We supply a large maker of ready-to-run model cars and small robot kits, who reopens the price every year. Their heavier cars strip or stall the steering servos they have now, and drive through puddles and mud. They need a high-torque, waterproof position servo with metal gears and a steering arm, which drops into the standard servo opening. It must hold an angle without wandering, survive a jammed wheel, and open with a screwdriver so that a damaged gear can be changed.

It is a middle-priced product. Bought parts should be catalogue types that can be quoted again each year. We make small precision mechanisms; we cannot ream bores under 2 mm or grind bores under 3 mm.

| Need | Target or limit |
|---|---|
| Volume | 20,000 a year |
| Stall torque | 3.43 N m (35 kg-cm) at 7.4 V; withstand 3.92 N m at 8.4 V |
| Steady torque | 1.15 N m, or 4.8 kg at the outer link hole |
| No-load speed | 270 degrees a second at 7.4 V |
| Travel | 180 degrees, with stops beyond |
| Play at the arm | at most 0.6 degrees |
| Mounting | opening 41 x 20.5 mm; screws on 48.5 x 10 mm |
| Depth below the mounting face | at most 31 mm |
| Height above it, with arm and screw | at most 26 mm |
| Output shaft | standard 25-tooth spline, 5.9 mm, M3 centre screw |
| Arm | M3 link holes at 20.5 and 24.5 mm radius |
| Mass with arm, without lead | at most 85 g |
| Sealing | IP67 |
| Supply and signal | 6.0 to 8.4 V; three-way plug, 2.54 mm pitch, 5 A peak |

---

**What the motor has to be multiplied by**

The opening fixes the body at about 40 x 20 mm, so the motor can be little more than 17 mm across. A coreless 1721 motor gives 18 mN m at stall and 14,000 rpm at 7.4 V. The speed target allows a ratio of at most 14,000 x 6 / 270 = 311. I expect a greased spur train to pass about 70%, so the torque needs at least 3.43 / (0.018 x 0.70) = 272. I settle on 299, where the train must pass 64%.

The motor stands upright at one end, with the output near the other. Lying down it would need a right-angle first stage. Upright, it fills z = 3.5 to 24.5 above the underside, with the board below and the gears above.

Could three stages do it? The output wheel must fit a gear room 17.8 mm wide, which holds 36 teeth of module 0.45 and limits the last stage to 36:11. The other two would then need at least 9.1 each, or 82 teeth even on a 9-tooth pinion: 25 mm across at module 0.3. So there are four stages, 9:47, 13:58, 12:47 and 11:36.

**Two axes almost in one line**

Four stages in a row do not fit 40 mm, so the train folds back. Gears 1 and 3 share a 2 mm pin at x = 0.75, and gear 2 runs on a 1.5 mm pin at x = 9.65. The motor's axis is at 9.25, only 0.4 mm away, so the short pin cannot reach down past the motor pinion. I put a tower over that pinion, stand the pin on its turret, and make gear 2 a dome that covers both. A window in the tower lets gear 1 reach the pinion.

At 3.92 N m the last mesh carries 3.92 / 0.00823 = 476 N. Divided by the face and module, 4.2 x 0.45 mm, that is 252 MPa before tooth form and notch multiply it. Brass would yield there, so these gears are hardened steel. Metal injection moulding suits 20,000 sets and makes wheel and pinion in one piece, where a hob would have no run-out beside the wheel. The output gear is stainless 420, because its shaft gets wet. Only the motor pinion, at about 15 N, is brass.

Backlash counts most in the last stage, so the two slow stages get 0.025 mm and the two fast ones 0.05. Together that is 0.27 degrees at the arm. Play on the pins brings it to about 0.47, by estimate. The 2 mm bores are reamed and the 1.5 mm bore is drilled twice, all before hardening.

**Holding the output shaft**

A link in the outer hole pulls with 3.92 / 0.0245 = 160 N, at the arm's top face some 12 mm above the upper bearing. Two bearings stacked 3.5 mm apart above the wheel would put 160 x (1 + 12 / 3.5) = 709 N on the upper one from the link alone. With the wheel between them they stand 13.6 mm apart, and that share falls to 301 N. The mesh adds 259 N in another direction, and the worst sum, with the arm at an end of its travel, is about 470 N. At 7.4 V it is about 410 N.

The 6 x 13 x 3.5 bearings have a static rating of 440 N. Only 1.75 mm of nylon separates the upper one from the centre pin's bush, and a bearing 15 mm across would leave 0.75. A stall on a full battery, with the arm near an end of its travel, exceeds that rating. The inner hole is worse: there the link pulls with 3.92 / 0.0205 = 191 N, and on a ball stud 5 mm above the arm its share is 191 x (1 + 17 / 13.6) = 430 N, which brings the sum to about 580 N. But the rating marks slight denting, not breakage, and for a ball bearing that turns slowly and need not run quietly, handbooks allow about twice as much, 880 N. So I keep the bearing; knocks on the wheel come on top and have to be tested.

At the spline root the shaft is 5.3 mm over an M3 hole: 16 x 3920 x 5.3 / (π x (5.3⁴ - 3⁴)) = 150 MPa in shear. A ball stud in the inner hole, 191 N at 11.3 mm above the root, adds 165 MPa in bending. Together that is about 310 MPa, against a yield of over 1,000 for hardened 420. With the arm along the case, the ear it points to takes most of the link's pull, 160 x 38.75 / 48.5 = 128 N sideways. The ears are 3 mm thick and ribbed.

The potentiometer sits under the lower bearing and keys straight into the output gear. Driven from an earlier gear, it would not see the play after it. Its slit D shaft springs in a tapered socket, so the joint has no slack.

**Heat out, water out**

At 1.15 N m the motor takes about 1.3 A through 7.4 / 3.9 = 1.9 ohms, so it makes 3.2 W. A nylon sleeve would hold that in. The middle case is therefore 6063 aluminium, bored 17.05 mm to seat the motor over about 12 mm of its length. A die casting could include the floor for the gears, but the motor's seat would still have to be bored, and casting alloys conduct heat less well. I take an extrusion, saw it and machine its faces.

The covers and the gear deck are moulded PA6-GF30. In aluminium each would weigh about twice as much and need its seats machined. The deck holds the lower shaft seats and the top cover the upper ones. Its rim wedges in the cover, 0.04 mm tight a side, to line them up. The deck has no free edge for a gate, since its edges seat or seal, so it is fed through a stud beneath the plate.

Each case seam has a silicone gasket, 0.95 mm high in a groove of 0.75. O-rings seal the shaft and the four screw heads, and a rubber grommet seals the lead. Its inner block takes a pull against the wall, and its foot holds the board down.

The board solders to the motor's two tags. It carries an H-bridge, current shunts and a thermistor, so the controller can fold the current back after 2 s of stall. A plain flat lead brings power and signal. The sensor's three wires have a loop that lets the board come 20 mm out.

The arm is milled 6061 with a broached socket. A plain socket would need some clearance and rock under reversing loads, so the hub is slit and an M2 screw closes it on the spline.

**Putting it together**

The deck is built on the bench: bush, short pin, lower bearing, gear 1, centre pin, motor, output gear, potentiometer. It drops into the middle case, followed by the upper gasket, gears 2 and 3, grease, and the top cover with its bearing, bushes and shaft seal. Turned over, the case takes the lower gasket, then the board with lead and grommet. The motor tags are soldered, and four 2 x 32 screws through the bottom cover clamp everything.

For repair the arm comes off first. Its clamp screw is a slotted M2 cheese-head, since a socket-head one would need a 1.5 mm hex key. The four case screws then open the case. Gears 2 and 3 lift off; gear 1 also needs the output gear out and the centre pin drawn. Pins, bearings, O-rings and screws are catalogue parts. The motor and potentiometer are specified only by size and rating, so catalogue types for them have still to be found.

**Against the brief**

- Volume: moulds and the extrusion die suit 20,000 a year. Price: not costed; that needs quotes for the moulds and bought parts.
- Stall torque, 3.43 N m: to be tested; it needs 64% from the train.
- Withstanding 3.92 N m: to be tested. With a ball stud in the inner hole the upper bearing takes about 580 N, over its static rating of 440 but under the 880 allowed at such slow turning; it must still run freely after stalls and knocks. The arm's hub, thin beside its slit, needs a stall test too, and so does the grip of its slotted screw. The last mesh's tooth roots and the centre pin's bending have still to be worked out.
- Steady 1.15 N m, 4.8 kg at the outer hole: missed in still air, where the controller will fold the current back after some minutes. The buyer has to tell us how long the arm must hold this load, and whether the car's frame can draw heat from the case. The controller's firmware is still to be written.
- Speed: 281 degrees a second before friction; to be tested.
- Travel: met by the mechanism and sensor, 180 degrees, with stops 10 degrees beyond each end. A full stall puts about 140 MPa on a nylon lug (516 N on 1.6 x 2.3 mm), more than the 100 or so that moist PA6-GF30 bears. So the stops are only a guard: the lugs need a larger face or a metal insert, and then a test.
- Play: about 0.47 degrees as drawn, but over the 0.6 allowed at the seats' limits: last centres 0.06 mm too wide add 2 x 0.06 x tan 22.4° / 8.23, or 0.34 degrees, and as much too close the teeth bind. The seats must be held closer, or the gears sorted to them, before release; to be tested.
- Mounting: missed, though the rigid body, 40 x 20 mm, and the hole pattern fit. The grommet's nose stands 5.1 mm out, so the servo must go in tilted, lead first, and as drawn it jams: from the grommet's top, 12.2 mm up, to the far lower edge is √(40² + 12.2²) = 41.8 mm, or 41.6 with that edge's rounding, against 41. In a frame 2 mm thick the upper point lies 1.9 mm higher, which makes it √(40² + 14.1²) = 42.4. A larger bevel alone can't cure that, because the heads of the case screws jam too, at √(39.4² + 12.6²) = 41.4. The grommet's top has to come down to √(41² - 40²) - 1.9 = 7.1 mm, so the lead must leave about 5 mm lower, close over the board. The grommet and its notch for that have to be worked out, and tried in a frame. The model below doesn't have them yet, and they hold up its release.
- Depth: met, 28.1 mm of 31. Height: met, 51.2 - 28.1 = 23.1 mm of 26.
- Spline and link holes: met, with 25 teeth on 5.9 mm, an M3 centre screw, and M3 holes at 20.5 and 24.5 mm.
- Mass: about 75 g by estimate; to be weighed.
- IP67: to be tested.
- Holding an angle and surviving a jam: to be tested, once there is firmware.
- Opening with a screwdriver: met. The case screws and the arm's centre screw are cross-recessed, and the arm's clamp screw takes a small flat blade. But gear 1 also takes pliers for its pressed pin, and the motor pinion, glued on, a new motor and a soldering iron; the buyer has to say whether that will do.
- Supply and signal: to be tested with the finished board; stall draws 4.4 A at 8.4 V, under the plug's 5 A peak. A reversal at full speed could draw nearly twice that, so the firmware must limit it.

The weakest point in production is the moulded shaft seats. The 0.12 mm of position they are drawn to is already closer than we usually work, yet too wide for the play, so they are inspected, and the gears may have to be sorted to them. I expect a few percent of servos to show a tight spot in the run test and need another gear.

design.py (build123d, millimetres) builds the pieces and their assembly, and ends with product, the parts list, where each made piece names the folder of its shop programs. Its other words: bodies: what moves as one, the first standing still; joins: how the copies of a body hold; joints: a tree, each at 0 in the pose drawn; couples: gears, screws, belts and cables; cables: drawn only; order: each copy with the way it comes from, and how far; show: about six seconds of the product at work; in_place: wound, tied or threaded where it sits; yearly: how many are made in a year; spec: the ratings, loads, sizes and flows of such a product; drives: what moves each axis; tools: tool points with their payload; tolerances: datums, sizes and fits that matter, by piece. Part 1 of 2:

FILE: design.py
"""Standard-size waterproof 35 kg-cm servo with a 25-tooth clamping horn."""
import math
from build123d import *

# ---- Case. Heights count from the underside; x runs from the lead's end to the motor's.
case_l, case_w, case_r = 40.0, 20.0, 1.5
seam_low, seam_high, shoulder_z, crown_z = 11.7, 25.5, 38.5, 40.5
seam_gap = 0.05  # the screws clamp the deck and the bottom cover's tongue, not the middle case's thin lips
wall = 1.2
draft, steep = 0.6, 3.0  # degrees, on walls and on low steps
edge_r, lead_in, inner_r = 0.4, 0.3, 0.3
screw_x, screw_y, screw_d, screw_len = 17.5, 7.5, 2.0, 32
screw_hole, screw_pilot = 2.1, 1.75
screw_places = [(sx * screw_x, sy * screw_y) for sx in (-1, 1) for sy in (-1, 1)]
case_corners = [(sx * case_l / 2, sy * case_w / 2) for sx in (-1, 1) for sy in (-1, 1)]

# ---- Axes
output_x = -10.0
last_centres, stage_centres, first_centres = 10.75, 8.9, 8.5
centre_x = output_x + last_centres
short_x, motor_x = centre_x + stage_centres, centre_x + first_centres
horn_angle, travel, overtravel = -35.0, 180.0, 10.0  # neutral is along +x

# ---- Top cover
crown_r, crown_end, crown_slope = 9.4, 16.7, 30.0
pad_z, pad_x, tongue_r = 40.9, 2.2, 2.0
boss_d, boss_z, shaft_hole = 12.8, 42.0, 6.3
ear_z, ear_t, ear_span, ear_root, ear_tip = 28.1, 3.0, 54.0, 18.0, 17.2
mount_x, mount_y, mount_d, mount_slot = 48.5, 10.0, 4.4, 3.7  # standard-servo mounting pattern
rib_t, rib_root_z, rib_tip_z = 1.7, 34.6, 32.0
gear_wall = 1.1  # leaves 0.3 round the output wheel
lug_r, lug_end, lug_gap = 6.8, -5.4, 0.3  # travel stops: inner radius, end, and room to the gears
seat_wall = 1.5  # round the upper bearing and the bushes

# ---- Middle case
sleeve_z, sleeve_h = seam_low + seam_gap, seam_high - seam_low - 2 * seam_gap
sleeve_wall, sleeve_lip, recess_h = 1.4, 0.4, 0.7
groove_n, groove_pitch, groove_w, groove_z = 6, 2.0, 1.1, 13.6
groove_end, groove_side, groove_r = 0.45, 0.2, 1.6  # depths and corner; flat floors
groove_stop, groove_step, groove_saw = 6.5, 0.6, 12.0  # where the lowest one ends; the saw's run-out
channel_d, channel_x, channel_y, channel_slit = 2.2, 15.5, 5.6, 1.1  # screw channels
gland_w = 0.7  # each gasket's groove, between the lip and the deck's flange or the bottom cover's tongue
gasket_t, gasket_w = 0.95, 0.5
tongue_inset, tongue_h = sleeve_lip + gland_w, recess_h + seam_gap

# ---- Bottom cover and grommet
notch, notch_h, notch_r = 4.9, 2.2, 2.0
tub_wall, tub_floor, scallop_r, scallop_w = 1.6, 1.0, 8.8, 4.6  # the side walls are hollowed round the motor
notch_wall = 0.9  # keeps the steps over the notches 0.4 under the motor
seal_d, seal_h, screw_cord = 3.2, 0.4, 0.5  # O-ring seats under the screw heads
post_r, tab_w, tab_h, tab_t, tab_play = 2.0, 0.9, 1.8, 1.6, 0.1
ledge_l, ledge_w, ledge_y = 4.0, 1.0, 2.0  # under the board's lead end
lead_z, wire_d, wire_pitch = 10.3, 1.4, 1.45
neck_w, neck_h, neck_squeeze, lead_grip = 6.0, 2 * (sleeve_z - lead_z), 0.15, 0.2
block_x, block_t, foot_w, foot_press = tub_wall + 0.1, 1.6, 5.0, 0.3  # the grommet's block takes a pull on the lead, and its foot holds the board down
collar_w, collar_h, collar_t = 7.2, 3.8, 1.0
nose_w, nose_h, nose_l = 6.2, 3.3, 4.1

# ---- Gear train of 299 : 1; each gear is (module, teeth, profile shift)
pressure_angle, backlash = 20.0, 0.025
fast_backlash = 0.05  # of the first two stages, where it hardly shows at the horn; their wheels' teeth are thinned for it
seat_zone, bore_zone = 0.12, 0.04  # position tolerances of the shafts' moulded seats, and of the gears' bores and journals
addendum, dedendum, root_fillet = 0.9, 1.2, 0.38  # in modules; cut short, the hardened tips keep a land of 0.4 module


def involute(angle):
    return math.tan(angle) - angle


def wheel_for(pinion, teeth, centres):
    """The wheel that meshes with this pinion at the given centre distance."""
    module, count, shift = pinion
    angle = math.radians(pressure_angle)
    working = math.acos(module * (count + teeth) / 2 * math.cos(angle) / centres)
    return module, teeth, (involute(working) - involute(angle)) * (count + teeth) / (2 * math.tan(angle)) - shift


motor_pinion, pinion_1, pinion_2, pinion_3 = (0.3, 9, 0.45), (0.25, 13, 0.5), (0.3, 12, 0.35), (0.45, 11, 0.4)
wheel_1, wheel_2 = wheel_for(motor_pinion, 47, first_centres), wheel_for(pinion_1, 58, stage_centres)
wheel_3, wheel_4 = wheel_for(pinion_2, 47, stage_centres), wheel_for(pinion_3, 36, last_centres)
end_play = 0.1  # at each face of a compound gear, and along the output shaft
deck_z, deck_top = 24.5, 26.1
gear_1_z, wheel_1_t, pinion_1_h, gear_1_h, nib_d = 26.4, 0.75, 2.3, 2.5, 2.8
gear_2_z, wheel_2_t, dome_h, dome_hollow, dome_d, dome_wall = 27.5, 1.1, 5.7, 4.5, 9.8, 1.05
gear_3_z, gear_top, wheel_3_t = gear_1_z + gear_1_h + end_play, 35.9, 2.3
pinion_z, pinion_h, pinion_bore, pinion_mouth = 25.7, 1.8, 1.5, 0.1
centre_pin_d, centre_pin_l = 2.01, 14.0  # ISO 8734 dowel, m6, drawn at its upper limit
short_pin_d, short_pin_l = 1.49, 9.8  # DIN 5402 needle roller, of the lowest sort
centre_bore, short_bore = 2.02, 1.5  # too small to hone, so sized before hardening, which moves such a bore by a few microns
gear_1_bore = 2.03  # the fast gear's play hardly shows at the horn
bush_d, small_bush_d, bush_h, deck_bush_h = 5.0, 3.5, 3.0, 1.8
deck_bush_bore = 2.0  # the centre pin is pressed in
bush_edge, bush_knurl, bush_proud = 0.15, 0.12, 0.2
cover_bush_z = gear_top + end_play
grip = 0.04  # what a moulded seat is tight by; the bushes' knurl bites deeper, and each bearing is trapped both ways

# ---- Output shaft
output_z, wheel_4_t = gear_3_z, 4.2
bearing_bore, bearing_d, bearing_w, ring_t = 6.0, 13.0, 3.5, 0.75  # ISO 618/6 bearings, one on each side of the wheel
lower_z, upper_z = 22.5, 36.1
journal_d, collar_d, relief_h = bearing_bore - 0.01, 6.5, 0.2
shaft_cord, gland_d, gland_z = 1.0, 7.7, 41.0
shaft_seal_d = (bearing_bore + gland_d) / 2 - shaft_cord  # the ring's bore as it sits, squeezed by a seventh between shaft and gland
spline_n, spline_d, spline_root, spline_l, shaft_top = 25, 5.9, 5.3, 3.7, 47.8  # 25T servo spline
shaft_nose_d, shaft_nose_l = 5.2, 0.6  # leads the horn on, and seats in the chip room of its socket
shaft_thread, shaft_thread_l, shaft_drill_l = 3.0, 6.0, 8.0
peg_t, peg_h, peg_from, peg_to = 1.8, 2.6, 5.6, 8.4  # a flat peg, which spreads its blow over the nylon
key_d, key_across, key_slit, key_l = 3.0, 2.5, 0.7, 5.5  # the potentiometer's slit D shaft
key_play, key_spring, key_taper, key_socket_h = 0.1, 0.05, 1.0, 11.0  # it slides in a tapered socket, which springs the prongs' tips together

# ---- Gear deck, motor and potentiometer
deck_play, deck_grip, rim_t, rim_z = 0.08, 0.04, 1.0, 28.0  # a side: play in the middle case, and how tight the rim is in the top cover
tower_d, tower_room_z, tower_z, turret_d, turret_hole, window_x = 7.2, 27.7, 28.8, 4.6, 1.48, 8.35
turret_z = gear_2_z + dome_hollow - end_play
stud_at, stud_d, sprue_taper = (-2.0, 6.0), 2.4, 1.0  # the deck is gated on a stud in the free room beside the cup, since all its edges seat or hold the gasket
cup_wall, pot_z = 1.1, 21.1  # the lower bearing's cup, with the potentiometer under its floor
motor_d, motor_l, motor_boss_d, motor_boss_h = 17.0, 21.0, 5.0, 0.8  # 1721 coreless motor
pilot_d, pilot_band, turret_band = motor_boss_d + 0.05, [-0.03, 0.045], [-0.035, 0.03]  # the motor's pilot, and the limits of it and of the turret's hole
motor_shaft = 1.52  # a 1.5 mm shaft, over its knurl
motor_seat, motor_screw_y, motor_screw_d, motor_screw_len, motor_screw_z = 17.05, 5.5, 1.6, 3, 25.6
tag_d, tag_y, pip_d, pip_h, pip_r = 1.0, 5.0, 1.2, 0.2, 6.5  # the board is soldered against three pips of the brush cap
pot_d, pot_h, pot_plate, pot_pilot, pot_screw_y, pot_boss_d = 9.0, 4.0, 0.8, 5.0, 6.4, 3.5
pot_screw_d, pot_screw_len, pot_pin_x, pot_pin_l, pot_pitch = 1.7, 4, 3.2, 2.3, 2.0
sensor_wire_d, loop_r, loop_z = 0.8, 2.6, 10.7  # the wires' service loop, over the board

# ---- Control board
board_t, board_l, board_w, board_neck_x, board_neck_w = 0.8, 35.8, 15.0, 13.5, 6.6
board_z = deck_z - motor_l - pip_h - board_t
lead_pad_x, lead_pad_pitch, lead_pad_hole = -12.2, 2.2, 0.9
pot_pad_x, pot_pad_y, pot_pad_pitch = -12.4, 5.3, 1.6
pot_pads, pot_pad_hole, tag_hole = [(pot_pad_x + k * pot_pad_pitch, pot_pad_y) for k in range(3)], 0.7, 1.25

# ---- Horn. Its heights count from the hub's underside, and x runs along the arm.
horn_z, horn_t, arm_t = 43.8, 6.0, 4.0
hub_d, arm_w, blend_r, hub_bevel, bevel_angle = 14.7, 6.8, 6.0, 1.3, 49.0
link_xs, link_d, link_sink, link_pad_d, waist_r = (20.5, 24.5), 3.0, 3.7, 5.6, 2.5
horn_l, horn_edge = 35.1, 0.15
socket_h, spline_play = shaft_top - horn_z, 0.02
broach_h = socket_h - shaft_nose_l  # the pilot runs on, as room for the chips
dish_d, dish_h, horn_hole = 8.0, 1.2, 3.2
slit_w, eye_x, eye_d = 0.8, 9.3, 2.5
clamp_x, clamp_z, clamp_d, clamp_hole = 5.3, 2.5, 2.0, 2.2
clamp_seat = 4.0  # spot face for the clamp screw's head
pocket_x, pocket_l, pocket_y, pocket_h, pocket_r = 3.1, 5.6, 2.5, 4.8, 1.25

# ---- Lead: a hank beside the case, in its own frame (along, across, height of the red core)
hank_at, hank_angle = (-21.0, 34.3), 35.0
hank = [(-19, -7, 7.5), (-11, -4.5, 6.6), (-4, -3.3, 5.5), (0, -3, 4.8), (4, -3.8, 3.8), (10, -5.5, 2.9), (16, -6.2, 2.4), (22, -4.6, 2.2),
        (27.5, -1, 2.2), (29.5, 3.5, 2.2), (27.5, 7.6, 2.3), (22, 7.8, 2.8), (15, 6.3, 3.3), (7, 4.2, 4), (0, 3, 4.8), (-4, 2.9, 5.5), (-12, 3.8, 6.8),
        (-20, 6.3, 8), (-26, 7.5, 8.7), (-32, 6, 9.1), (-34.7, 2, 9.2), (-32.5, -2, 8.8), (-27, -3.6, 8.1), (-17, -3, 6.8), (-4, -1.7, 5.5),
        (0, -1.5, 4.8), (4, -2.2, 3.8), (10, -3.9, 2.9), (16, -4.6, 2.4), (21.5, -3.1, 2.2), (26.3, 0, 2.2), (27.9, 3.4, 2.2), (26.4, 6.3, 2.3),
        (22, 6.2, 2.8), (15, 4.7, 3.3), (7, 2.6, 4), (0, 1.5, 4.8), (-4, 1.4, 5.5), (-12, 2.3, 6.8), (-20, 4.7, 8), (-26, 5.9, 8.7), (-31, 4.7, 9),
        (-33, 1.9, 9.1), (-31.3, -0.9, 8.7), (-27, -2, 8.1), (-17, -1.4, 6.8), (-4, -0.1, 5.5)]
bight = [(-31, -0.1, 9.9, 15), (-37, -0.6, 9.3, 40), (-41.7, 0.6, 8.8, 65), (-42.6, 5.2, 8.4, 85), (-39, 11.5, 7.9, 90)]  # x, y, z, twist
plug_l, plug_w, plug_t, plug_pitch, plug_u, plug_angle = 14.0, 7.9, 2.7, 2.54, 4.6, -6.0  # JR servo plug
tie_w, tie_t, tie_z = 4.5, 0.5, 4.8

BASE = (Align.CENTER, Align.CENTER, Align.MIN)
TOP = (Align.CENTER, Align.CENTER, Align.MAX)


def level(z, origin=0.0):
    return Plane.XY.offset(z - origin)


def lean(height, angle=draft):
    return height * math.tan(math.radians(angle))


def polar(radius, angle):
    return radius * math.cos(angle), radius * math.sin(angle)


def case_outline(inset=0.0):
    with BuildSketch() as outline:
        RectangleRounded(case_l - 2 * inset, case_w - 2 * inset, max(case_r - inset, 0.3))
    return outline.sketch


def tip_radius(gear):
    module, teeth, shift = gear
    return module * (teeth / 2 + shift + addendum)


def spur_outline(gear, thin=backlash / 2):
    """Involute teeth with filleted roots, the first one on +x; thin is this gear's share of the backlash."""
    module, teeth, shift = gear
    angle, tip, rho = math.radians(pressure_angle), tip_radius(gear), root_fillet * module
    base, root = module * teeth / 2 * math.cos(angle), tip - (addendum + dedendum) * module

    def half(radius):
        return (math.pi / 2 + 2 * shift * math.tan(angle) - thin / module) / teeth + involute(angle) - involute(math.acos(base / radius))

    # the fillet's centre lies at the angle foot; where it meets the flank below the base circle, the flank is radial
    reach = math.sqrt((root + rho) ** 2 - rho ** 2)
    if reach > base:
        start, foot = math.hypot(base, math.sqrt((root + rho) ** 2 - base ** 2) - rho), half(root + rho) + rho / base
    else:
        start, foot = reach, half(base) + math.asin(rho / (root + rho))
    flank = max(start, base)
    edges, pitch = [], 2 * math.pi / teeth
    for here in (k * pitch for k in range(teeth)):
        for side in (-1, 1):
            edges.append(Edge.make_three_point_arc(*[polar(r, here + side * half(r)) for r in (flank, flank + 0.4 * (tip - flank), tip)]))
            if start < flank:
                edges.append(Edge.make_line(polar(start, here + side * half(flank)), polar(flank, here + side * half(flank))))
            edges.append(Edge.make_tangent_arc(polar(root, here + side * foot), polar(1, here + side * (foot - math.pi / 2)), polar(start, here + side * half(flank))))
        edges.append(Edge.make_three_point_arc(*[polar(tip, here + side * half(tip)) for side in (-1, 0, 1)]))
        edges.append(Edge.make_three_point_arc(*[polar(root, here + turn) for turn in (foot, pitch / 2, pitch - foot)]))
    outline = Face(Wire(edges))
    return outline if outline.normal_at().Z > 0 else -outline


def spline_points(play=0.0):
    """Corners of the 25T servo spline: vee teeth with flat tips and roots."""
    corners = ((-0.38, spline_root), (-0.12, spline_d), (0.12, spline_d), (0.38, spline_root))
    return [polar((d + play) / 2, 2 * math.pi * (k + part) / spline_n) for k in range(spline_n) for part, d in corners]


def key_outline(play=0.0, spread=0.0):
    """A single D, with its flat toward +x. play widens the round; spread widens it across the flat, to a narrow land on the other side."""
    with BuildSketch() as outline:
        Circle((key_d + play) / 2)
        with Locations((-(key_d + spread) / 2, 0)):
            Rectangle(key_across + spread, 2 * key_d, align=(Align.MIN, Align.CENTER), mode=Mode.INTERSECT)
    return outline.sketch


def gear_room_outline(inset=0.0):
    with BuildSketch() as outline:
        SlotOverall(case_l - 2 * (gear_wall + inset), case_w - 2 * (gear_wall + inset))
    return outline.sketch


def crown_outline(inset=0.0):
    with BuildSketch() as outline:
        with Locations((output_x, 0)):
            Circle(crown_r - inset)
            Rectangle(crown_end - output_x - inset, 2 * (crown_r - inset), align=(Align.MIN, Align.CENTER))
    return outline.sketch


def top_cover_skin():
    """The top cover's outside; its origin lies in the upper seam."""
    with BuildPart() as pad:
        with BuildSketch(level(shoulder_z, seam_high)) as plan:
            add(crown_outline())
            split(bisect_by=Plane.YZ.offset(pad_x))
            with Locations((centre_x, 0)):
                Circle(tongue_r + lean(pad_z - shoulder_z, steep))
            fillet([v for v in plan.vertices() if abs(v.X - pad_x) < 1e-3 and abs(v.Y) < 2 * tongue_r], tongue_r)
        extrude(amount=pad_z - shoulder_z, taper=steep)
        slope = Plane((crown_end - 0.1, 0, shoulder_z - seam_high), z_dir=(math.cos(math.radians(crown_slope)), 0, math.sin(math.radians(crown_slope))))
        split(bisect_by=slope, keep=Keep.BOTTOM)
        fillet([e for e in pad.edges() if e.center().X > crown_end - 2 and 1 < e.length < 4], 1.0)
        fillet(pad.edges().group_by(Axis.Z)[-1], 0.25)
    with BuildPart() as crown:
        with BuildSketch(level(shoulder_z, seam_high)):
            add(crown_outline())
            split(bisect_by=Plane.YZ.offset(pad_x + 1), keep=Keep.BOTTOM)
        extrude(amount=crown_z - shoulder_z, taper=steep)
        fillet([e for e in crown.edges().group_by(Axis.Z)[-1] if e.center().X < pad_x], edge_r)
    with BuildPart() as skin:
        extrude(case_outline(), ear_z - seam_high)
        extrude(level(ear_z, seam_high) * case_outline(), shoulder_z - ear_z, taper=draft)
        fillet(skin.edges().group_by(Axis.Z)[-1], edge_r)
        add([crown.part, pad.part])
        with BuildSketch(level(crown_z, seam_high)):
            with Locations((output_x, 0)):
                Circle(boss_d / 2)
        extrude(amount=boss_z - crown_z, taper=steep)
        fillet(skin.edges().group_by(Axis.Z)[-1], edge_r)
        # ears with open mounting holes
        for side in (-1, 1):
            with BuildSketch(level(ear_z, seam_high)) as ear:
                root = case_l / 2 - 0.6
                Polygon(*[(side * x, side * y) for x, y in ((root, -ear_root / 2), (ear_span / 2, -ear_tip / 2), (ear_span / 2, ear_tip / 2), (root, ear_root / 2))], align=None)
                fillet([v for v in ear.vertices() if abs(v.X) > case_l / 2], edge_r)
                with Locations(*[(side * mount_x / 2, y * mount_y / 2) for y in (-1, 1)]):
                    Circle(mount_d / 2, mode=Mode.SUBTRACT)
                    with Locations((side * mount_d / 2, 0)):
                        Rectangle(mount_d, mount_slot, mode=Mode.SUBTRACT)
            extrude(amount=ear_t, taper=draft)
        # sloping rib on each ear
        for side in (-1, 1):
            with BuildPart(mode=Mode.PRIVATE) as rib:
                with BuildSketch(level(ear_z + ear_t, seam_high)):
                    with Locations((side * (ear_span / 2 + root - lean(ear_t)) / 2, 0)):
                        Rectangle(ear_span / 2 - root - lean(ear_t), rib_t)
                extrude(amount=rib_root_z - ear_z, taper=draft)
                fall = (rib_root_z - rib_tip_z) / ((ear_span - case_l) / 2)
                split(bisect_by=Plane((side * case_l / 2, 0, rib_root_z - seam_high), z_dir=(side * fall, 0, 1)), keep=Keep.BOTTOM)
            add(rib.part)
    return skin.part


def make_top_cover():
    ledge_z, ceiling_z, boss_face, bearing_top = shoulder_z - wall, crown_z - wall, cover_bush_z + bush_proud, upper_z + bearing_w
    bushes = ((centre_x, bush_d), (short_x, small_bush_d))
    with BuildPart() as room:
        extrude(gear_room_outline(), ledge_z - seam_high, taper=draft)
        fillet(room.edges().group_by(Axis.Z)[-1], edge_r)
        with BuildSketch(level(ledge_z, seam_high)) as hollow:
            add(crown_outline(wall))
            split(bisect_by=Plane.YZ.offset(crown_end - 2 * wall), keep=Keep.BOTTOM)
            fillet(hollow.vertices().group_by(Axis.X)[-1], 2.0)
        extrude(amount=ceiling_z - ledge_z, taper=steep)
        fillet(room.edges().group_by(Axis.Z)[-1], edge_r)
    with BuildPart() as cover:
        add(top_cover_skin())
        # gear room, whose mouth is the deck's taper seat, and the hollow of the crown
        add(room.part, mode=Mode.SUBTRACT)
        # the bearing's boss, which runs into the walls, and the two bushes' bosses, tied by ribs
        with BuildSketch(level(ceiling_z, seam_high)):
            add(crown_outline(lug_gap))
            split(bisect_by=Plane.YZ.offset(lug_end), keep=Keep.BOTTOM)
            with Locations((output_x, 0)):
                Circle(bearing_d / 2 + seat_wall)
                Rectangle(crown_end - output_x - 2 * wall, wall, align=(Align.MIN, Align.CENTER))
            for x, d in bushes:
                with Locations((x, 0)):
                    Circle(d / 2 + seat_wall)
                    Rectangle(wall, 2 * (crown_r - lug_gap))
        extrude(amount=boss_face - ceiling_z)
        # two lugs that stop the output gear's peg
        lug_z = output_z + wheel_4_t + lug_gap
        for side in (-1, 1):
            with BuildSketch(level(lug_z, seam_high)):
                with Locations(Location((output_x, 0), side * (180 - travel / 2 - overtravel))):
                    with Locations((0, -side * (peg_t / 2 + case_w / 2))):
                        Rectangle(case_w, case_w, align=(Align.MIN, Align.CENTER))
                with Locations((lug_end, 0)):
                    Rectangle(case_w, 2 * (crown_r - lug_gap), align=(Align.MAX, Align.CENTER), mode=Mode.INTERSECT)
                with Locations((output_x, 0)):
                    Circle(lug_r, mode=Mode.SUBTRACT)
            extrude(amount=boss_face - lug_z)
        # bearing seat, relief for its inner ring, O-ring gland and shaft hole
        with BuildSketch(Plane.XZ.shift_origin((output_x, 0, -seam_high))):
            seat, relief = (bearing_d - grip) / 2, bearing_d / 2 - ring_t
            Polygon((0, boss_face), (lug_r, boss_face), (seat, boss_face + lead_in), (seat, bearing_top), (relief, bearing_top), (gland_d / 2, bearing_top + relief_h),
                    (gland_d / 2, gland_z), (shaft_hole / 2, gland_z), (shaft_hole / 2, boss_z), (0, boss_z), align=None)
        revolve(axis=Axis((output_x, 0, 0), (0, 0, 1)), mode=Mode.SUBTRACT)
        for x, d in bushes:
            with Locations((x, 0, boss_face - seam_high)):
                Cylinder((d - grip) / 2, bush_h - bush_proud, align=BASE, mode=Mode.SUBTRACT)
                Cone(d / 2 + lead_in, d / 2 - 0.1, lead_in + 0.1, align=BASE, mode=Mode.SUBTRACT)
        # pilot holes for the case screws
        depth = notch_h + screw_len + 1.0 - seam_high
        with Locations(*screw_places):
            Cone(screw_pilot / 2 + lean(depth) / 3, screw_pilot / 2 - 2 * lean(depth) / 3, depth, align=BASE, mode=Mode.SUBTRACT)
            Cone(screw_d / 2, screw_pilot / 2 - 0.1, 0.5, align=BASE, mode=Mode.SUBTRACT)
    return cover.part


def sleeve_profile(seat=motor_seat):  # the extruded section: sensor room, motor seat and four open screw channels
    inner_l, inner_w = case_l - 2 * sleeve_wall, case_w - 2 * sleeve_wall
    with BuildSketch() as room:
        with Locations((-channel_x, 0)):
            Rectangle(motor_x + channel_x, inner_w, align=(Align.MIN, Align.CENTER))
        with Locations((motor_x, 0)):
            Circle(motor_d / 2 + sleeve_wall, mode=Mode.SUBTRACT)
        fillet(room.vertices().filter_by(lambda v: abs(abs(v.Y) - inner_w / 2) < 1e-3), 0.8)
    with BuildSketch() as profile:
        add(case_outline())
        add(room.sketch, mode=Mode.SUBTRACT)
        with Locations((motor_x, 0)):
            Circle(seat / 2, mode=Mode.SUBTRACT)
        with Locations(*[(side * (inner_l / 2 - 2), 0) for side in (-1, 1)]):
            Rectangle(4, 2 * channel_y, mode=Mode.SUBTRACT)
        with Locations(*[(side * (inner_l - channel_slit) / 2, 0) for side in (-1, 1)]):
            Rectangle(channel_slit, 2 * screw_y, mode=Mode.SUBTRACT)
        with Locations(*screw_places):
            Circle(channel_d / 2, mode=Mode.SUBTRACT)
    return profile.sketch


def groove_start(k):
    """Where the floor of groove k ends on the side; its run-out lies beyond."""
    return groove_stop + k * groove_step + math.sqrt(groove_side * (groove_saw - groove_side))


def make_middle_case():
    with BuildPart() as case:
        extrude(sleeve_profile(), sleeve_h)
        # gasket recess in each face, and the deck's pocket
        for z in (0, sleeve_h - recess_h):
            extrude(level(z) * case_outline(sleeve_lip), recess_h, mode=Mode.SUBTRACT)
        with BuildSketch(level(deck_z, sleeve_z)):
            RectangleRounded(case_l - 2 * (tongue_inset - deck_play), case_w - 2 * (tongue_inset - deck_play), case_r - sleeve_lip)
        extrude(amount=seam_high - deck_z, mode=Mode.SUBTRACT)
        with Locations((motor_x, 0, deck_z - sleeve_z)):
            Cone(motor_seat / 2 - lead_in, motor_seat / 2 + lead_in, 2 * lead_in, align=TOP, mode=Mode.SUBTRACT)
        # cooling grooves: deep across the ends, shallow along the sides
        for k in range(groove_n):
            start = groove_start(k)
            with BuildSketch(level(groove_z + k * groove_pitch - groove_w / 2, sleeve_z)):
                with Locations((start, 0)):
                    Rectangle(case_l, case_w + 2, align=(Align.MIN, Align.CENTER))
                with Locations(*[(start, side * (case_w / 2 - groove_side + groove_saw / 2)) for side in (-1, 1)]):
                    Circle(groove_saw / 2)
                RectangleRounded(case_l - 2 * groove_end, case_w - 2 * groove_side, groove_r, mode=Mode.SUBTRACT)
                mirror(about=Plane.YZ)
            extrude(amount=groove_w, mode=Mode.SUBTRACT)
    return case.part


def bottom_cover_skin():
    with BuildPart() as skin:
        extrude(level(seam_low) * case_outline(), -seam_low, taper=draft)
        with BuildSketch():
            with Locations(*case_corners):
                RectangleRounded(2 * notch, 2 * notch, notch_r)
        extrude(amount=notch_h, taper=steep, mode=Mode.SUBTRACT)
        fillet(skin.edges().group_by(Axis.Z)[0], edge_r)
        with Locations(*[(x, y, notch_h) for x, y in screw_places]):
            Cylinder(seal_d / 2, seal_h, align=BASE, mode=Mode.SUBTRACT)
    return skin.part


def make_bottom_cover():
    tab_x, tab_y, tongue_z = case_l / 2 - sleeve_wall - tab_play, channel_y - tab_play, seam_low + tongue_h
    with BuildPart() as room:
        # between the screw posts and the ribs that carry the locating tabs
        with BuildSketch(level(tongue_z)):
            add(case_outline(tub_wall))
            with Locations((motor_x, 0)):
                Circle(scallop_r)
            with Locations(*case_corners):
                RectangleRounded(case_l - 2 * (screw_x - post_r), case_w - 2 * (screw_y - post_r), post_r, mode=Mode.SUBTRACT)
                Rectangle(case_l - 2 * (tab_x - tab_t), case_w - 2 * (tab_y - tab_w), mode=Mode.SUBTRACT)
        extrude(amount=tub_floor - tongue_z, taper=draft)
        # steps over the corner notches, and ledges for the board
        with BuildSketch():
            with Locations(*case_corners):
                RectangleRounded(2 * (notch + notch_wall), 2 * (notch + notch_wall), notch_r + notch_wall)
        extrude(amount=notch_h + notch_wall, taper=steep, mode=Mode.SUBTRACT)
        fillet(room.edges().group_by(Axis.Z)[0], inner_r)
        with Locations(*[(-case_l / 2, side * ledge_y, 0) for side in (-1, 1)]):
            Box(2 * ledge_l, ledge_w, board_z, align=BASE, mode=Mode.SUBTRACT)
    with BuildPart() as cover:
        add(bottom_cover_skin())
        # the tongue, which seats in the middle case and is the inner wall of the gasket's groove
        extrude(level(seam_low) * case_outline(tongue_inset), tongue_h)
        chamfer(cover.edges().group_by(Axis.Z)[-1], 0.15)
        add(room.part, mode=Mode.SUBTRACT)
        with Locations((motor_x, 0, seam_low)):
            Box(scallop_w, case_w, tongue_h, align=BASE, mode=Mode.SUBTRACT)
        # tabs that enter the middle case
        with BuildSketch(level(tongue_z)):
            with GridLocations(2 * tab_x - tab_t, 2 * tab_y - tab_w, 2, 2):
                Rectangle(tab_t, tab_w)
        extrude(amount=tab_h - tongue_h)
        chamfer([e for e in cover.edges().group_by(Axis.Z)[-1] if abs(abs(e.center().X) - tab_x) < 1e-3 or abs(abs(e.center().Y) - tab_y) < 1e-3], lead_in)
        # grommet notch and screw holes
        with Locations((-case_l / 2, 0, lead_z - neck_h / 2)):
            Box(4 * wall, neck_w, 2 * neck_h, align=BASE, mode=Mode.SUBTRACT)
        with Locations(*[(x, y, notch_h) for x, y in screw_places]):
            Cone(screw_hole / 2, screw_hole / 2 + lean(tongue_z - notch_h), tongue_z - notch_h, align=BASE, mode=Mode.SUBTRACT)
    return cover.part


def pinion_room(top):
    """The motor's pilot, a whole ring through the plate, and the room above it up to that height."""
    with BuildPart() as room:
        with BuildSketch(Plane.XZ.shift_origin((motor_x, 0, -deck_z))):
            neck = pilot_d / 2 - lean(deck_top - deck_z)
            Polygon((0, deck_z), (pilot_d / 2, deck_z), (neck, deck_top), (neck - lean(top - deck_top, steep), top), (0, top), align=None)
        revolve(axis=Axis((motor_x, 0, 0), (0, 0, 1)))
    return room.part


def deck_window():
    """The tower's opening toward gear 1, above the plate; it leaves the roof over the pinion's room."""
    with BuildPart() as window:
        with BuildSketch(level(deck_top, deck_z)):
            with Locations((window_x, 0)):
                Rectangle(tower_d / 2, tower_d, align=(Align.MAX, Align.CENTER))
        extrude(amount=tower_z - deck_top, taper=-steep)
        add(pinion_room(tower_z), mode=Mode.SUBTRACT)
    return window.part


def deck_skin():
    """The gear deck without what is hollowed from below; its origin lies on the motor's face."""
    with BuildPart() as deck:
        # the flange, clamped between the top cover and the middle case, with notches for the case screws
        with BuildSketch():
            add(case_outline(tongue_inset))
            with Locations(*case_corners):
                RectangleRounded(case_l - 2 * screw_x + channel_d, case_w - 2 * screw_y + channel_d, channel_d / 2, mode=Mode.SUBTRACT)
        extrude(amount=seam_high - deck_z)
        # the rim, which wedges in the top cover and so lines up the two ends of each shaft
        extrude(level(seam_high, deck_z) * gear_room_outline(-deck_grip), rim_z - seam_high, taper=draft)
        chamfer(deck.edges().group_by(Axis.Z)[-1], lead_in)
        extrude(level(rim_z, deck_z) * gear_room_outline(rim_t - deck_grip), deck_top - rim_z, taper=draft, mode=Mode.SUBTRACT)
        # the lower bearing's cup, the potentiometer's bosses, and the gate's stud, which is cut off level with them
        with BuildSketch():
            with Locations((output_x, 0)):
                Circle(bearing_d / 2 + cup_wall)
        extrude(amount=pot_z - deck_z, taper=draft)
        with Locations(*[(output_x, side * pot_screw_y, 0) for side in (-1, 1)]):
            height = deck_z - pot_z + pot_h
            Cone(pot_boss_d / 2, pot_boss_d / 2 + lean(height), height, align=TOP)
        with Locations(stud_at):
            Cone(stud_d / 2 - lean(height, sprue_taper), stud_d / 2, height, align=TOP)
        with BuildSketch(Plane.XZ.shift_origin((output_x, 0, -deck_z))):
            seat, relief = (bearing_d - grip) / 2, bearing_d / 2 - ring_t
            Polygon((0, deck_top), (seat + lead_in, deck_top), (seat, deck_top - lead_in), (seat, lower_z), (relief, lower_z), (relief - relief_h, lower_z - relief_h),
                    (0, lower_z - relief_h), align=None)
        revolve(axis=Axis((output_x, 0, 0), (0, 0, 1)), mode=Mode.SUBTRACT)
        # seat for the centre pin's bush
        with Locations((centre_x, 0, deck_top - deck_z)):
            Cylinder((bush_d - grip) / 2, deck_top - deck_z, align=TOP, mode=Mode.SUBTRACT)
            Cone(bush_d / 2 - 0.1, bush_d / 2 + 0.2, lead_in, align=TOP, mode=Mode.SUBTRACT)
        # the tower over the motor pinion, and its turret, which holds the short pin's lightly loaded end
        with Locations((short_x, 0, deck_top - deck_z)):
            Cone(tower_d / 2, tower_d / 2 - lean(tower_z - deck_top, steep), tower_z - deck_top, align=BASE)
        with Locations((short_x, 0, turret_z - deck_z)):
            height = turret_z - tower_z
            Cone(turret_d / 2, turret_d / 2 - lean(height, steep), height, align=TOP)
            Cylinder(turret_hole / 2, height, align=TOP, mode=Mode.SUBTRACT)
            Cone(short_bore / 2 - 0.1, short_bore / 2 + 0.2, lead_in, align=TOP, mode=Mode.SUBTRACT)
        # counterbores for the motor's screws
        with Locations(*[(motor_x, side * motor_screw_y, motor_screw_z - deck_z) for side in (-1, 1)]):
            Cylinder(motor_screw_d + 0.15, deck_top - motor_screw_z, align=BASE, mode=Mode.SUBTRACT)
    return deck.part


def make_gear_deck():
    with BuildPart() as deck:
        add(deck_skin())
        add(deck_window(), mode=Mode.SUBTRACT)
        add(pinion_room(tower_room_z), mode=Mode.SUBTRACT)
        with Locations((output_x, 0, pot_z - deck_z)):
            Cylinder(pot_pilot / 2 + 0.025, lower_z - pot_z, align=BASE, mode=Mode.SUBTRACT)
            Cone(pot_pilot / 2 + lead_in, pot_pilot / 2, lead_in, align=BASE, mode=Mode.SUBTRACT)
        depth = pot_screw_len - pot_plate + 0.7
        with Locations(*[(output_x, side * pot_screw_y, pot_z - pot_h - deck_z) for side in (-1, 1)]):
            Cone(0.41 * pot_screw_d + lean(depth) / 2, 0.41 * pot_screw_d - lean(depth) / 2, depth, align=BASE, mode=Mode.SUBTRACT)
        with Locations(*[(motor_x, side * motor_screw_y, 0) for side in (-1, 1)]):
            Cylinder(motor_screw_d / 2 + 0.1, motor_screw_z - deck_z, align=BASE, mode=Mode.SUBTRACT)
    return deck.part


def make_gasket():  # drawn free: its groove squeezes it by a fifth, and is then four fifths full
    with BuildPart() as gasket:
        with BuildSketch():
            add(case_outline(sleeve_lip + (gland_w - gasket_w) / 2))
            add(case_outline(sleeve_lip + (gland_w + gasket_w) / 2), mode=Mode.SUBTRACT)
        extrude(amount=gasket_t)
        fillet(gasket.edges().filter_by(Axis.Z, reverse=True), 0.48 * gasket_w)
    return gasket.part


def grommet_skin():
    """Its origin lies on the lead's middle, in the outer face of the wall."""
    with BuildPart() as skin:
        with BuildSketch(Plane.YZ.offset(-0.05)):
            RectangleRounded(collar_w, collar_h, edge_r)
        extrude(amount=0.05 - collar_t)
        with BuildSketch(Plane.YZ.offset(-collar_t)):
            RectangleRounded(nose_w, nose_h, edge_r + 0.2)
        extrude(amount=-nose_l, taper=2)
        fillet(skin.edges().group_by(Axis.X)[0], 0.2)
        # neck, a ridge that carries on the tongue behind the gasket, and the block with its foot
        top, foot = seam_low + tongue_h - lead_z, board_z + board_t - foot_press - lead_z
        with BuildSketch(Plane.YZ.offset(-0.05)):
            Rectangle(neck_w + 2 * neck_squeeze, neck_h + 2 * neck_squeeze)
        extrude(amount=block_x + 0.05)
        with BuildSketch(Plane.YZ.offset(tongue_inset)):
            Rectangle(neck_w + 2 * neck_squeeze, top, align=(Align.CENTER, Align.MIN))
        extrude(amount=block_x - tongue_inset)
        with BuildSketch(Plane.YZ.offset(block_x)) as block:
            half = ((collar_w / 2, top), (collar_w / 2, -neck_h), (foot_w / 2, foot))
            Polygon(*half[::-1], *[(-y, z) for y, z in half], align=None)
            fillet(block.vertices(), edge_r)
        extrude(amount=block_t)
    return skin.part


def lead_section():
    """The grommet's bore, which squeezes the flat lead and is bonded to it."""
    with BuildSketch() as section:
        with GridLocations(wire_pitch, 0, 3, 1):
            Circle((wire_d - lead_grip) / 2)
        Rectangle(2 * wire_pitch, 0.5 * wire_d)
    return section.sketch


def make_grommet():
    with BuildPart() as grommet:
        add(grommet_skin())
        extrude(Plane.YZ * lead_section(), 2 * nose_l, both=True, mode=Mode.SUBTRACT)
    return grommet.part


def horn_outline():
    with BuildSketch() as outline:
        Circle(hub_d / 2)
        with Locations((horn_l - hub_d / 2, 0)):
            SlotOverall(horn_l - hub_d / 2, arm_w, align=(Align.MAX, Align.CENTER))
        fillet([v for v in outline.vertices() if abs(math.hypot(v.X, v.Y) - hub_d / 2) < 1e-3 and v.X > 0 and abs(v.Y) > 1], blend_r)
    return outline.sketch


def link_pad_outline():
    with BuildSketch() as outline:
        with Locations(*[(x, 0) for x in link_xs]):
            Circle(link_pad_d / 2)
        half, reach = (link_xs[1] - link_xs[0]) / 2, link_pad_d / 2 + waist_r
        away = math.sqrt(reach ** 2 - half ** 2)
        with Locations((sum(link_xs) / 2, 0)):
            Rectangle(2 * half * waist_r / reach, away * link_pad_d / reach)
            with GridLocations(0, 2 * away, 1, 2):
                Circle(waist_r, mode=Mode.SUBTRACT)
    return outline.sketch


def make_horn():
    with BuildPart() as horn:
        extrude(level(horn_t) * horn_outline(), -arm_t)
        chamfer(horn.edges().group_by(Axis.Z)[-1], horn_edge)
        Cylinder(hub_d / 2, horn_t - arm_t, align=BASE)
        extrude(link_pad_outline(), horn_t - arm_t)
        # bevels under both sides of the hub
        with BuildSketch(Plane.YZ):
            Polygon((hub_d / 2 - hub_bevel, 0), (hub_d / 2 + 1, 0), (hub_d / 2 + 1, lean(hub_bevel + 1, bevel_angle)), align=None)
            mirror(about=Plane.YZ)
        extrude(amount=hub_d / 2, both=True, mode=Mode.SUBTRACT)
        # pockets for the clamp screws' heads
        with BuildSketch():
            with Locations((pocket_x, -pocket_y)):
                RectangleRounded(pocket_l, hub_d, pocket_r, align=(Align.MIN, Align.MAX))
            with Locations((-pocket_x, pocket_y)):
                RectangleRounded(pocket_l, hub_d, pocket_r, align=(Align.MAX, Align.MIN))
        extrude(amount=pocket_h, mode=Mode.SUBTRACT)
        with BuildSketch(Plane.XZ.offset(-pocket_y)):
            with Locations((-clamp_x, clamp_z)):
                Circle(clamp_seat / 2)
        extrude(amount=-hub_d / 2, mode=Mode.SUBTRACT)
        # 25T socket with its chip room and lead-in
        with BuildSketch():
            Polygon(*spline_points(spline_play), align=None)
        extrude(amount=broach_h, mode=Mode.SUBTRACT)
        with Locations((0, 0, broach_h)):
            Cylinder(spline_root / 2, socket_h - broach_h, align=BASE, mode=Mode.SUBTRACT)
        Cone(spline_d / 2 + 0.15, spline_d / 2 - 0.85, 1.0, align=BASE, mode=Mode.SUBTRACT)
        with Locations((0, 0, horn_t)):
            CounterBoreHole(horn_hole / 2, dish_d / 2, dish_h)
        with Locations(*[(x, 0, horn_t) for x in link_xs]):
            CounterSinkHole(link_d / 2, link_sink / 2, counter_sink_angle=90)
        # slit and its eye
        with BuildSketch():
            with Locations((eye_x, 0)):
                Circle(eye_d / 2)
                Rectangle(horn_l, slit_w, align=(Align.MAX, Align.CENTER))
        extrude(amount=horn_t, mode=Mode.SUBTRACT)
        # clamp holes: clear on the head's side, M2 beyond the slit
        for side in (-1, 1):
            with BuildSketch(Plane.XZ):
                with Locations((side * clamp_x, clamp_z)):
                    Circle(clamp_hole / 2)
            extrude(amount=side * hub_d / 2, mode=Mode.SUBTRACT)
            with BuildSketch(Plane.XZ):
                with Locations((side * clamp_x, clamp_z)):
                    Circle(clamp_d / 2)
            extrude(amount=-side * hub_d / 2, mode=Mode.SUBTRACT)
    return horn.part


def make_output_gear():  # wheel, shaft, spline and stop peg in one; its origin lies in the wheel's underside
    foot, low, high, top = (z - output_z for z in (lower_z, lower_z + bearing_w, upper_z - end_play, shaft_top))
    nose_z, journal, collar = top - shaft_nose_l, journal_d / 2, collar_d / 2
    spline_z = nose_z - spline_l
    with BuildPart() as spline:
        with BuildSketch(level(spline_z - 2 * lead_in)):
            Polygon(*spline_points(), align=None)
        extrude(amount=spline_l + 2 * lead_in)
        with Locations((0, 0, nose_z)):
            Cone(shaft_nose_d / 2 + 2 * spline_l, shaft_nose_d / 2, 2 * spline_l, align=TOP, mode=Mode.INTERSECT)
    with BuildPart() as gear:
        extrude(spur_outline(wheel_4), wheel_4_t)
        # a journal and a collar on each side of the wheel
        with BuildSketch(Plane.XZ):
            Polygon((0, foot), (journal - lead_in, foot), (journal, foot + lead_in), (journal, low), (collar, low), (collar, -lead_in), (collar + lead_in, 0),
                    (collar + lead_in, wheel_4_t), (collar, wheel_4_t + lead_in), (collar, high), (journal, high), (journal, spline_z - lead_in),
                    (shaft_nose_d / 2 - 0.05, spline_z), (shaft_nose_d / 2 - 0.05, nose_z), (shaft_nose_d / 2, nose_z), (shaft_nose_d / 2, top - 0.2), (shaft_nose_d / 2 - 0.2, top), (0, top), align=None)
        revolve(axis=Axis.Z)
        add(spline.part)
        with BuildSketch(level(wheel_4_t)):
            with Locations((-peg_from, 0)):
                RectangleRounded(peg_to - peg_from, peg_t, 0.2, align=(Align.MAX, Align.CENTER))
        extrude(amount=peg_h)
        # D socket for the potentiometer, with its lead-in; it runs on blind, to core the hub
        mouth = 2 * lean(key_l - relief_h - lead_in, key_taper)
        extrude(level(foot) * key_outline(mouth + key_play, mouth - key_spring), key_socket_h, taper=key_taper, mode=Mode.SUBTRACT)
        with Locations((0, 0, foot)):
            Cone(key_d / 2 + 0.4, key_d / 2 - 0.6, 1.0, align=BASE, mode=Mode.SUBTRACT)
        # M3 for the horn screw
        with Locations((0, 0, top)):
            Cylinder(shaft_thread / 2, shaft_thread_l, align=TOP, mode=Mode.SUBTRACT)
            Cylinder(shaft_thread / 2 - 0.25, shaft_drill_l, align=TOP, mode=Mode.SUBTRACT)
        with Locations((0, 0, top - shaft_drill_l)):
            Cone(0, shaft_thread / 2 - 0.25, 0.75, align=TOP, mode=Mode.SUBTRACT)
    return gear.part


def make_first_gear():
    with BuildPart() as gear:
        extrude(spur_outline(wheel_1, fast_backlash - backlash / 2), wheel_1_t)
        extrude(spur_outline(pinion_1), pinion_1_h)
        Cylinder(nib_d / 2, gear_1_h, align=BASE)  # carries gear 3
        Cylinder(gear_1_bore / 2, gear_1_h, align=BASE, mode=Mode.SUBTRACT)
    return gear.part


def make_second_gear():  # domed, to stand over the deck's tower
    with BuildPart() as gear:
        extrude(spur_outline(wheel_2, fast_backlash - backlash / 2), wheel_2_t)
        with Locations((0, 0, wheel_2_t)):
            Cone(dome_d / 2, dome_d / 2 - lean(dome_h - wheel_2_t, steep), dome_h - wheel_2_t, align=BASE)
        fillet(gear.edges().group_by(Axis.Z)[-1], 1.0)
        extrude(level(dome_h) * spur_outline(pinion_2), gear_top - gear_2_z - dome_h)
        Cone(dome_d / 2 - dome_wall, dome_d / 2 - dome_wall - lean(dome_hollow, steep), dome_hollow, align=BASE, mode=Mode.SUBTRACT)
        Cylinder(short_bore / 2, gear_top - gear_2_z, align=BASE, mode=Mode.SUBTRACT)
    return gear.part


def make_third_gear():
    height = gear_top - gear_3_z
    with BuildPart() as gear:
        extrude(spur_outline(pinion_3), height)
        extrude(level(height) * spur_outline(wheel_3), -wheel_3_t)
        Cylinder(centre_bore / 2, height, align=BASE, mode=Mode.SUBTRACT)
    return gear.part


def make_motor_pinion():
    with BuildPart() as pinion:
        extrude(spur_outline(motor_pinion), pinion_h)
        with Locations((0, 0, pinion_h)):
            CounterSinkHole(pinion_bore / 2, pinion_bore / 2 + pinion_mouth, counter_sink_angle=90)
    return pinion.part


def knurled_bush(outside, bore, length):
    with BuildPart() as bush:
        Cylinder(outside / 2, length, align=BASE)
        chamfer(bush.edges().filter_by(GeomType.CIRCLE), bush_edge)
        with Locations((0, 0, length)):
            CounterSinkHole(bore / 2, bore / 2 + bush_edge, counter_sink_angle=90)
    return bush.part


def make_bush():  # the centre pin's, in the top cover
    return knurled_bush(bush_d, centre_bore, bush_h)


def make_deck_bush():
    return knurled_bush(bush_d, deck_bush_bore, deck_bush_h)


def make_small_bush():  # the short pin's, in the top cover
    return knurled_bush(small_bush_d, short_bore, bush_h)


def board_outline():
    with BuildSketch() as outline:
        Rectangle(2 * board_neck_x, board_w)
        Rectangle(board_l, board_neck_w)
        fillet(outline.vertices(), 1.0)
    return outline.sketch


def make_control_board():
    with BuildPart() as board:
        with BuildSketch():
            add(board_outline())
            with Locations(*[(lead_pad_x, side * lead_pad_pitch) for side in (-1, 0, 1)]):
                Circle(lead_pad_hole / 2, mode=Mode.SUBTRACT)
            with Locations(*pot_pads):
                Circle(pot_pad_hole / 2, mode=Mode.SUBTRACT)
            with Locations(*[(motor_x, side * tag_y) for side in (-1, 1)]):
                Circle(tag_hole / 2, mode=Mode.SUBTRACT)
        extrude(amount=board_t)
    return board.part


# ---- Bought parts
def make_motor_can():  # can, inner magnet and brush cap; its front face lies at z = 0
    with BuildPart() as can:
        Cylinder(motor_d / 2, motor_l, align=TOP)
        chamfer(can.edges().filter_by(GeomType.CIRCLE), 0.4)
        Cylinder(motor_boss_d / 2, motor_boss_h, align=BASE)
        with BuildSketch(Plane.XZ):
            shaft = motor_shaft / 2 + 0.02
            Polygon((0, 1), (shaft, 1), (shaft, -15.5), (6.1, -15.5), (6.1, -3.4), (7.5, -3.4), (7.5, -17.4), (2, -17.4), (2, -19.2), (shaft, -19.2), (shaft, -20.4), (0, -20.4), align=None)
        revolve(axis=Axis.Z, mode=Mode.SUBTRACT)
        with Locations(*[(0, side * motor_screw_y, 0) for side in (-1, 1)]):
            Cylinder(motor_screw_d / 2, 3.0, align=TOP, mode=Mode.SUBTRACT)
        with Locations(*[(0, side * tag_y, -motor_l) for side in (-1, 1)]):
            Cylinder(tag_d / 2, pip_h + board_t + 0.5, align=TOP)
        with Locations((0, 0, -motor_l)):
            with PolarLocations(pip_r, 3, start_angle=180):
                Cylinder(pip_d / 2, pip_h, align=TOP)
    return can.part


def make_motor_rotor():  # shaft, commutator and cup winding
    with BuildPart() as rotor:
        with BuildSketch(Plane.XZ):
            shaft, tip = motor_shaft / 2, pinion_z + pinion_h - deck_z
            Polygon((0, tip), (shaft - 0.15, tip), (shaft, tip - 0.15), (shaft, -15.7), (6.4, -15.7), (6.4, -3.9), (7.2, -3.9), (7.2, -17.1), (1.7, -17.1), (1.7, -19.1),
                    (shaft, -19.1), (shaft, -20.3), (0, -20.3), align=None)
        revolve(axis=Axis.Z)
    return rotor.part


def make_potentiometer():  # its front face lies at z = 0
    with BuildPart() as pot:
        Cylinder(pot_d / 2, pot_h, align=TOP)
        Cylinder(pot_pilot / 2, 0.9, align=BASE)
        with BuildSketch(level(-pot_h)):
            Circle(pot_d / 2)
            SlotOverall(2 * pot_screw_y + pot_boss_d, pot_boss_d, rotation=90)
            with GridLocations(0, 2 * pot_screw_y, 1, 2):
                Circle(pot_screw_d / 2 + 0.1, mode=Mode.SUBTRACT)
        extrude(amount=-pot_plate)
        with Locations(*[(pot_pin_x, side * pot_pitch, -pot_h - pot_plate) for side in (-1, 0, 1)]):
            Box(0.4, 0.9, pot_pin_l, align=TOP)
        with Locations((0, 0, -3.05)):
            Cylinder(key_d / 2 + 0.02, 5, align=BASE, mode=Mode.SUBTRACT)
            Cylinder(3.6, 1.1, align=BASE, mode=Mode.SUBTRACT)
    return pot.part


def make_potentiometer_shaft():  # wiper disc and slit D shaft
    flat_z = lower_z - relief_h - pot_z
    with BuildPart() as shaft:
        with Locations((0, 0, -3)):
            Cylinder(3.5, 1.0, align=BASE)
            Cylinder(key_d / 2, flat_z + 3, align=BASE)
        extrude(level(flat_z) * key_outline(), key_l)
        chamfer(shaft.edges().group_by(Axis.Z)[-1], lead_in)
        with Locations(((key_across - key_d) / 2, 0, flat_z)):
            Box(key_slit, key_d + 1, key_l, align=BASE, mode=Mode.SUBTRACT)
    return shaft.part


def make_bearing_ring(outer):
    """The inner ring stands with the balls and cage, which run in the outer ring's groove."""
    with BuildPart() as ring:
        with BuildSketch(Plane.XZ):
            bore, outside, width = bearing_bore, bearing_d, bearing_w
            race, play = outside / 2 - ring_t, 0.02
            if outer:
                Polygon((race, 0), (outside / 2, 0), (outside / 2, width), (race, width), (race, 0.7 * width), (race + 0.2, width / 2), (race, 0.3 * width), align=None)
            else:
                Polygon((bore / 2, 0), (bore / 2 + ring_t, 0), (bore / 2 + ring_t, 0.3 * width), (race - play, 0.3 * width), (race + 0.2 - play, width / 2), (race - play, 0.7 * width),
                        (bore / 2 + ring_t, 0.7 * width), (bore / 2 + ring_t, width), (bore / 2, width), align=None)
        revolve(axis=Axis.Z)
    return ring.part


def make_pin(d, length):
    with BuildPart() as pin:
        Cylinder(d / 2, length, align=BASE)
        chamfer(pin.edges().filter_by(GeomType.CIRCLE), 0.15)
    return pin.part


def make_o_ring(bore, cord):
    with BuildPart() as ring:
        Torus((bore + cord) / 2, cord / 2)
    return ring.part


def make_pan_screw(d, length, head_d, head_h, point=0.0, cross=0.33):
    """Cross-recessed pan head; point is the length of a thread-forming tip, cross the recess's reach in head diameters."""
    with BuildPart() as screw:
        with BuildSketch(Plane.XZ):
            with BuildLine():
                tip = (0.1 * d, -length) if point else (0.38 * d, -length)
                Polyline((0, head_h), (0, -length), tip, (d / 2, (point or 0.12 * d) - length), (d / 2, 0), (head_d / 2, 0), (head_d / 2, 0.45 * head_h))
                EllipticalCenterArc((0, 0.45 * head_h), head_d / 2, 0.55 * head_h, start_angle=0, arc_size=90)
            make_face()
        revolve(axis=Axis.Z)
        for plane in (Plane.XZ, Plane.YZ):
            with BuildSketch(plane):
                Polygon((-0.1 * head_d, 0.3 * head_h), (0.1 * head_d, 0.3 * head_h), (cross * head_d, head_h), (-cross * head_d, head_h), align=None)
            extrude(amount=0.07 * head_d, both=True, mode=Mode.SUBTRACT)
    return screw.part


def make_horn_screw():
    """M3 x 6, with its captive split washer."""
    washer_d, washer_t = 4.9, 0.7
    with BuildPart() as screw:
        with BuildSketch():
            Circle(washer_d / 2)
            with Locations((0, -shaft_thread / 2)):
                Rectangle(0.3, washer_d, align=(Align.CENTER, Align.MAX), mode=Mode.SUBTRACT)
        extrude(amount=washer_t)
        with Locations((0, 0, washer_t)):
            add(make_pan_screw(shaft_thread, 6, 5.1, 1.9, cross=0.4))
    return screw.part


def make_clamp_screw():  # ISO 1207 M2 x 6, slotted
    with BuildPart() as screw:
        Cylinder(clamp_d / 2, 6, align=TOP)
        chamfer(screw.edges().group_by(Axis.Z)[0], 0.24)
        Cylinder(1.9, 1.3, align=BASE)
        chamfer(screw.edges().group_by(Axis.Z)[-1], 0.15)
        with Locations((0, 0, 1.3)):
            Box(4, 0.5, 0.6, align=TOP, mode=Mode.SUBTRACT)
    return screw.part


def make_plug():
    """On its edge, with the wires' end at x = 0."""
    with BuildPart() as plug:
        Box(plug_l, plug_t, plug_w, align=(Align.MIN, Align.CENTER, Align.MIN))
        chamfer(plug.edges().filter_by(Axis.X).group_by(Axis.Y)[-1], 0.4)  # polarising bevels
        for k in (-1, 0, 1):
            with Locations((0, 0, plug_w / 2 + k * plug_pitch)):
                Box(3, 1.7, 1.8, mode=Mode.SUBTRACT)
                with Locations((plug_l, 0, 0)):  # socket mouths and latch windows
                    Box(12, 0.9, 0.9, mode=Mode.SUBTRACT)
                with Locations((plug_l - 6, plug_t / 2, 0)):
                    Box(3, 1, 1.4, mode=Mode.SUBTRACT)
    return plug.part

def make_twist_tie():
    """A band round the hank, with its twisted ends hanging down; x runs along the hank."""
    wide, high = 6 + wire_d + 0.3, 2 * wire_pitch + wire_d + 0.8
    with BuildPart() as tie:
        with BuildSketch(Plane.YZ):
            RectangleRounded(wide + 2 * tie_t, high + 2 * tie_t, 1.0 + tie_t)
            RectangleRounded(wide, high, 1.0, mode=Mode.SUBTRACT)
        extrude(amount=tie_w / 2, both=True)
        for y, z, turn in ((0.2, 0.5, 0), (1.6, -0.8, 35), (3.0, -3.0, 70)):
            with BuildSketch(Plane.XZ.offset(wide / 2 + y)):
                with Locations((-y, z)):
                    Rectangle(tie_w - 1, 2 * tie_t, rotation=turn)
        loft()
    return tie.part


def meshed(angle, gear, mate, toward):
    """How far the mate, which lies in direction toward, is turned when the gear stands at angle."""
    return toward + 180 + 180 / mate[1] - (angle - toward) * gear[1] / mate[1]


gear_3_angle = meshed(horn_angle, wheel_4, pinion_3, 0)
gear_2_angle = meshed(gear_3_angle, wheel_3, pinion_2, 0)
gear_1_angle = meshed(gear_2_angle, wheel_2, pinion_1, 180)
rotor_angle = meshed(gear_1_angle, wheel_1, motor_pinion, 0)
on_output = Location((output_x, 0, 0), (0, 0, horn_angle))
on_hank = Location((*hank_at, 0), (0, 0, hank_angle))
on_plug = on_hank * Location((plug_u, 0, 0), (0, 0, plug_angle))

if __name__ == "__main__":
    gasket, inner_ring, outer_ring = make_gasket(), make_bearing_ring(False), make_bearing_ring(True)
    case_screw, screw_seal = make_pan_screw(screw_d, screw_len, 3.8, 1.66, 1.6), make_o_ring(screw_d, screw_cord)
    motor_screw, pot_screw = make_pan_screw(motor_screw_d, motor_screw_len, 3.2, 1.3), make_pan_screw(pot_screw_d, pot_screw_len, 3.2, 1.41, 1.36)
    assembly = Compound(children=[
        Location((0, 0, sleeve_z)) * make_middle_case(),  # Middle case-1
        Location((0, 0, seam_high)) * make_top_cover(),  # Top cover-1
        Location((0, 0, 0)) * make_bottom_cover(),  # Bottom cover-1
        Location((0, 0, deck_z)) * make_gear_deck(),  # Gear deck-1
        *[Location((0, 0, z + (tongue_h - gasket_t) / 2)) * gasket for z in (seam_high - tongue_h, seam_low)],  # Gasket
        Location((-case_l / 2, 0, lead_z)) * make_grommet(),  # Grommet-1
        Location((centre_x, 0, cover_bush_z + bush_h), (180, 0, 0)) * make_bush(),  # Bush-1
        Location((short_x, 0, cover_bush_z + bush_h), (180, 0, 0)) * make_small_bush(),  # Small bush-1
        Location((centre_x, 0, deck_z)) * make_deck_bush(),  # Deck bush-1
        Location((centre_x, 0, deck_z)) * make_pin(centre_pin_d, centre_pin_l),  # Centre pin-1
        Location((short_x, 0, tower_z)) * make_pin(short_pin_d, short_pin_l),  # Short pin-1
        Location((motor_x, 0, deck_z)) * make_motor_can(),  # Motor can-1
        Location((motor_x, 0, deck_z)) * make_motor_rotor(),  # Motor rotor-1
        Location((motor_x, 0, pinion_z + pinion_h), (180, 0, -rotor_angle)) * make_motor_pinion(),  # Motor pinion-1
        Location((centre_x, 0, gear_1_z), (0, 0, gear_1_angle)) * make_first_gear(),  # First gear-1
        Location((short_x, 0, gear_2_z), (0, 0, gear_2_angle)) * make_second_gear(),  # Second gear-1
        Location((centre_x, 0, gear_3_z), (0, 0, gear_3_angle)) * make_third_gear(),  # Third gear-1
        on_output * Location((0, 0, output_z)) * make_output_gear(),  # Output gear-1
        Location((output_x, 0, lower_z)) * inner_ring,  # Lower bearing inner ring-1
        Location((output_x, 0, lower_z)) * outer_ring,  # Lower bearing outer ring-1
        Location((output_x, 0, upper_z)) * inner_ring,  # Upper bearing inner ring-1
        Location((output_x, 0, upper_z)) * outer_ring,  # Upper bearing outer ring-1
        Location((output_x, 0, gland_z - shaft_cord / 2)) * make_o_ring(shaft_seal_d, shaft_cord),  # Shaft seal-1
        Location((output_x, 0, pot_z)) * make_potentiometer(),  # Potentiometer-1
        on_output * Location((0, 0, pot_z)) * make_potentiometer_shaft(),  # Potentiometer shaft-1
        Location((0, 0, board_z)) * make_control_board(),  # Control board-1
        on_output * Location((0, 0, horn_z)) * make_horn(),  # Horn-1
        on_output * Location((0, 0, horn_z + horn_t - dish_h)) * make_horn_screw(),  # Horn screw-1
        on_output * Location((-clamp_x, pocket_y, horn_z + clamp_z), (-90, 0, 0)) * make_clamp_screw(),  # Clamp screw-1
        *[Location((x, y, notch_h), (180, 0, 0)) * case_screw for x, y in screw_places],  # Case screw
        *[Location((x, y, notch_h + seal_h / 2)) * screw_seal for x, y in screw_places],  # Screw seal
        *[Location((motor_x, side * motor_screw_y, motor_screw_z)) * motor_screw for side in (-1, 1)],  # Motor screw
        *[Location((output_x, side * pot_screw_y, pot_z - pot_h - pot_plate), (180, 0, 0)) * pot_screw for side in (-1, 1)],  # Potentiometer screw
        on_plug * make_plug(),  # Plug-1
        on_hank * Location((0, 0, tie_z)) * make_twist_tie(),  # Twist tie-1
    ])


def strung(points, first=None, last=None):
    """A cable through these points of the case, each passed in the direction from its neighbour before to the one after."""
    points = [Vector(p) for p in points]
    ways = [((points[k] - points[max(k - 1, 0)]) / max((points[k] - points[max(k - 1, 0)]).length, 1e-6)
             + (points[min(k + 1, len(points) - 1)] - points[k]) / max((points[min(k + 1, len(points) - 1)] - points[k]).length, 1e-6)).normalized() for k in range(len(points))]
    ways[0], ways[-1] = Vector(first or ways[0]), Vector(last or ways[-1])
    return [["case", [round(v, 2) for v in p], [round(v, 3) for v in way]] for p, way in zip(points, ways)]


def lead_core(k):
    """From the board through the grommet and the hank into the plug; k is 1 for brown, 0 for red, -1 for orange."""
    across = k * wire_pitch
    inside = strung([(lead_pad_x, k * lead_pad_pitch, board_z + board_t), (-case_l / 2 + block_x + block_t, across, lead_z)], (0, 0, 1), (-1, 0, 0))
    outside = [(-case_l / 2 - collar_t - nose_l, across, lead_z)]
    outside += [(x, y + across * math.cos(math.radians(twist)), z + across * math.sin(math.radians(twist))) for x, y, z, twist in bight]
    outside += [(on_hank * Location((u, v, z + across))).position for u, v, z in hank]
    outside += [(on_plug * Location((1.5, 0, plug_w / 2 + k * plug_pitch))).position]
    return inside + strung(outside, (-1, 0, 0), tuple(on_plug.x_axis.direction))
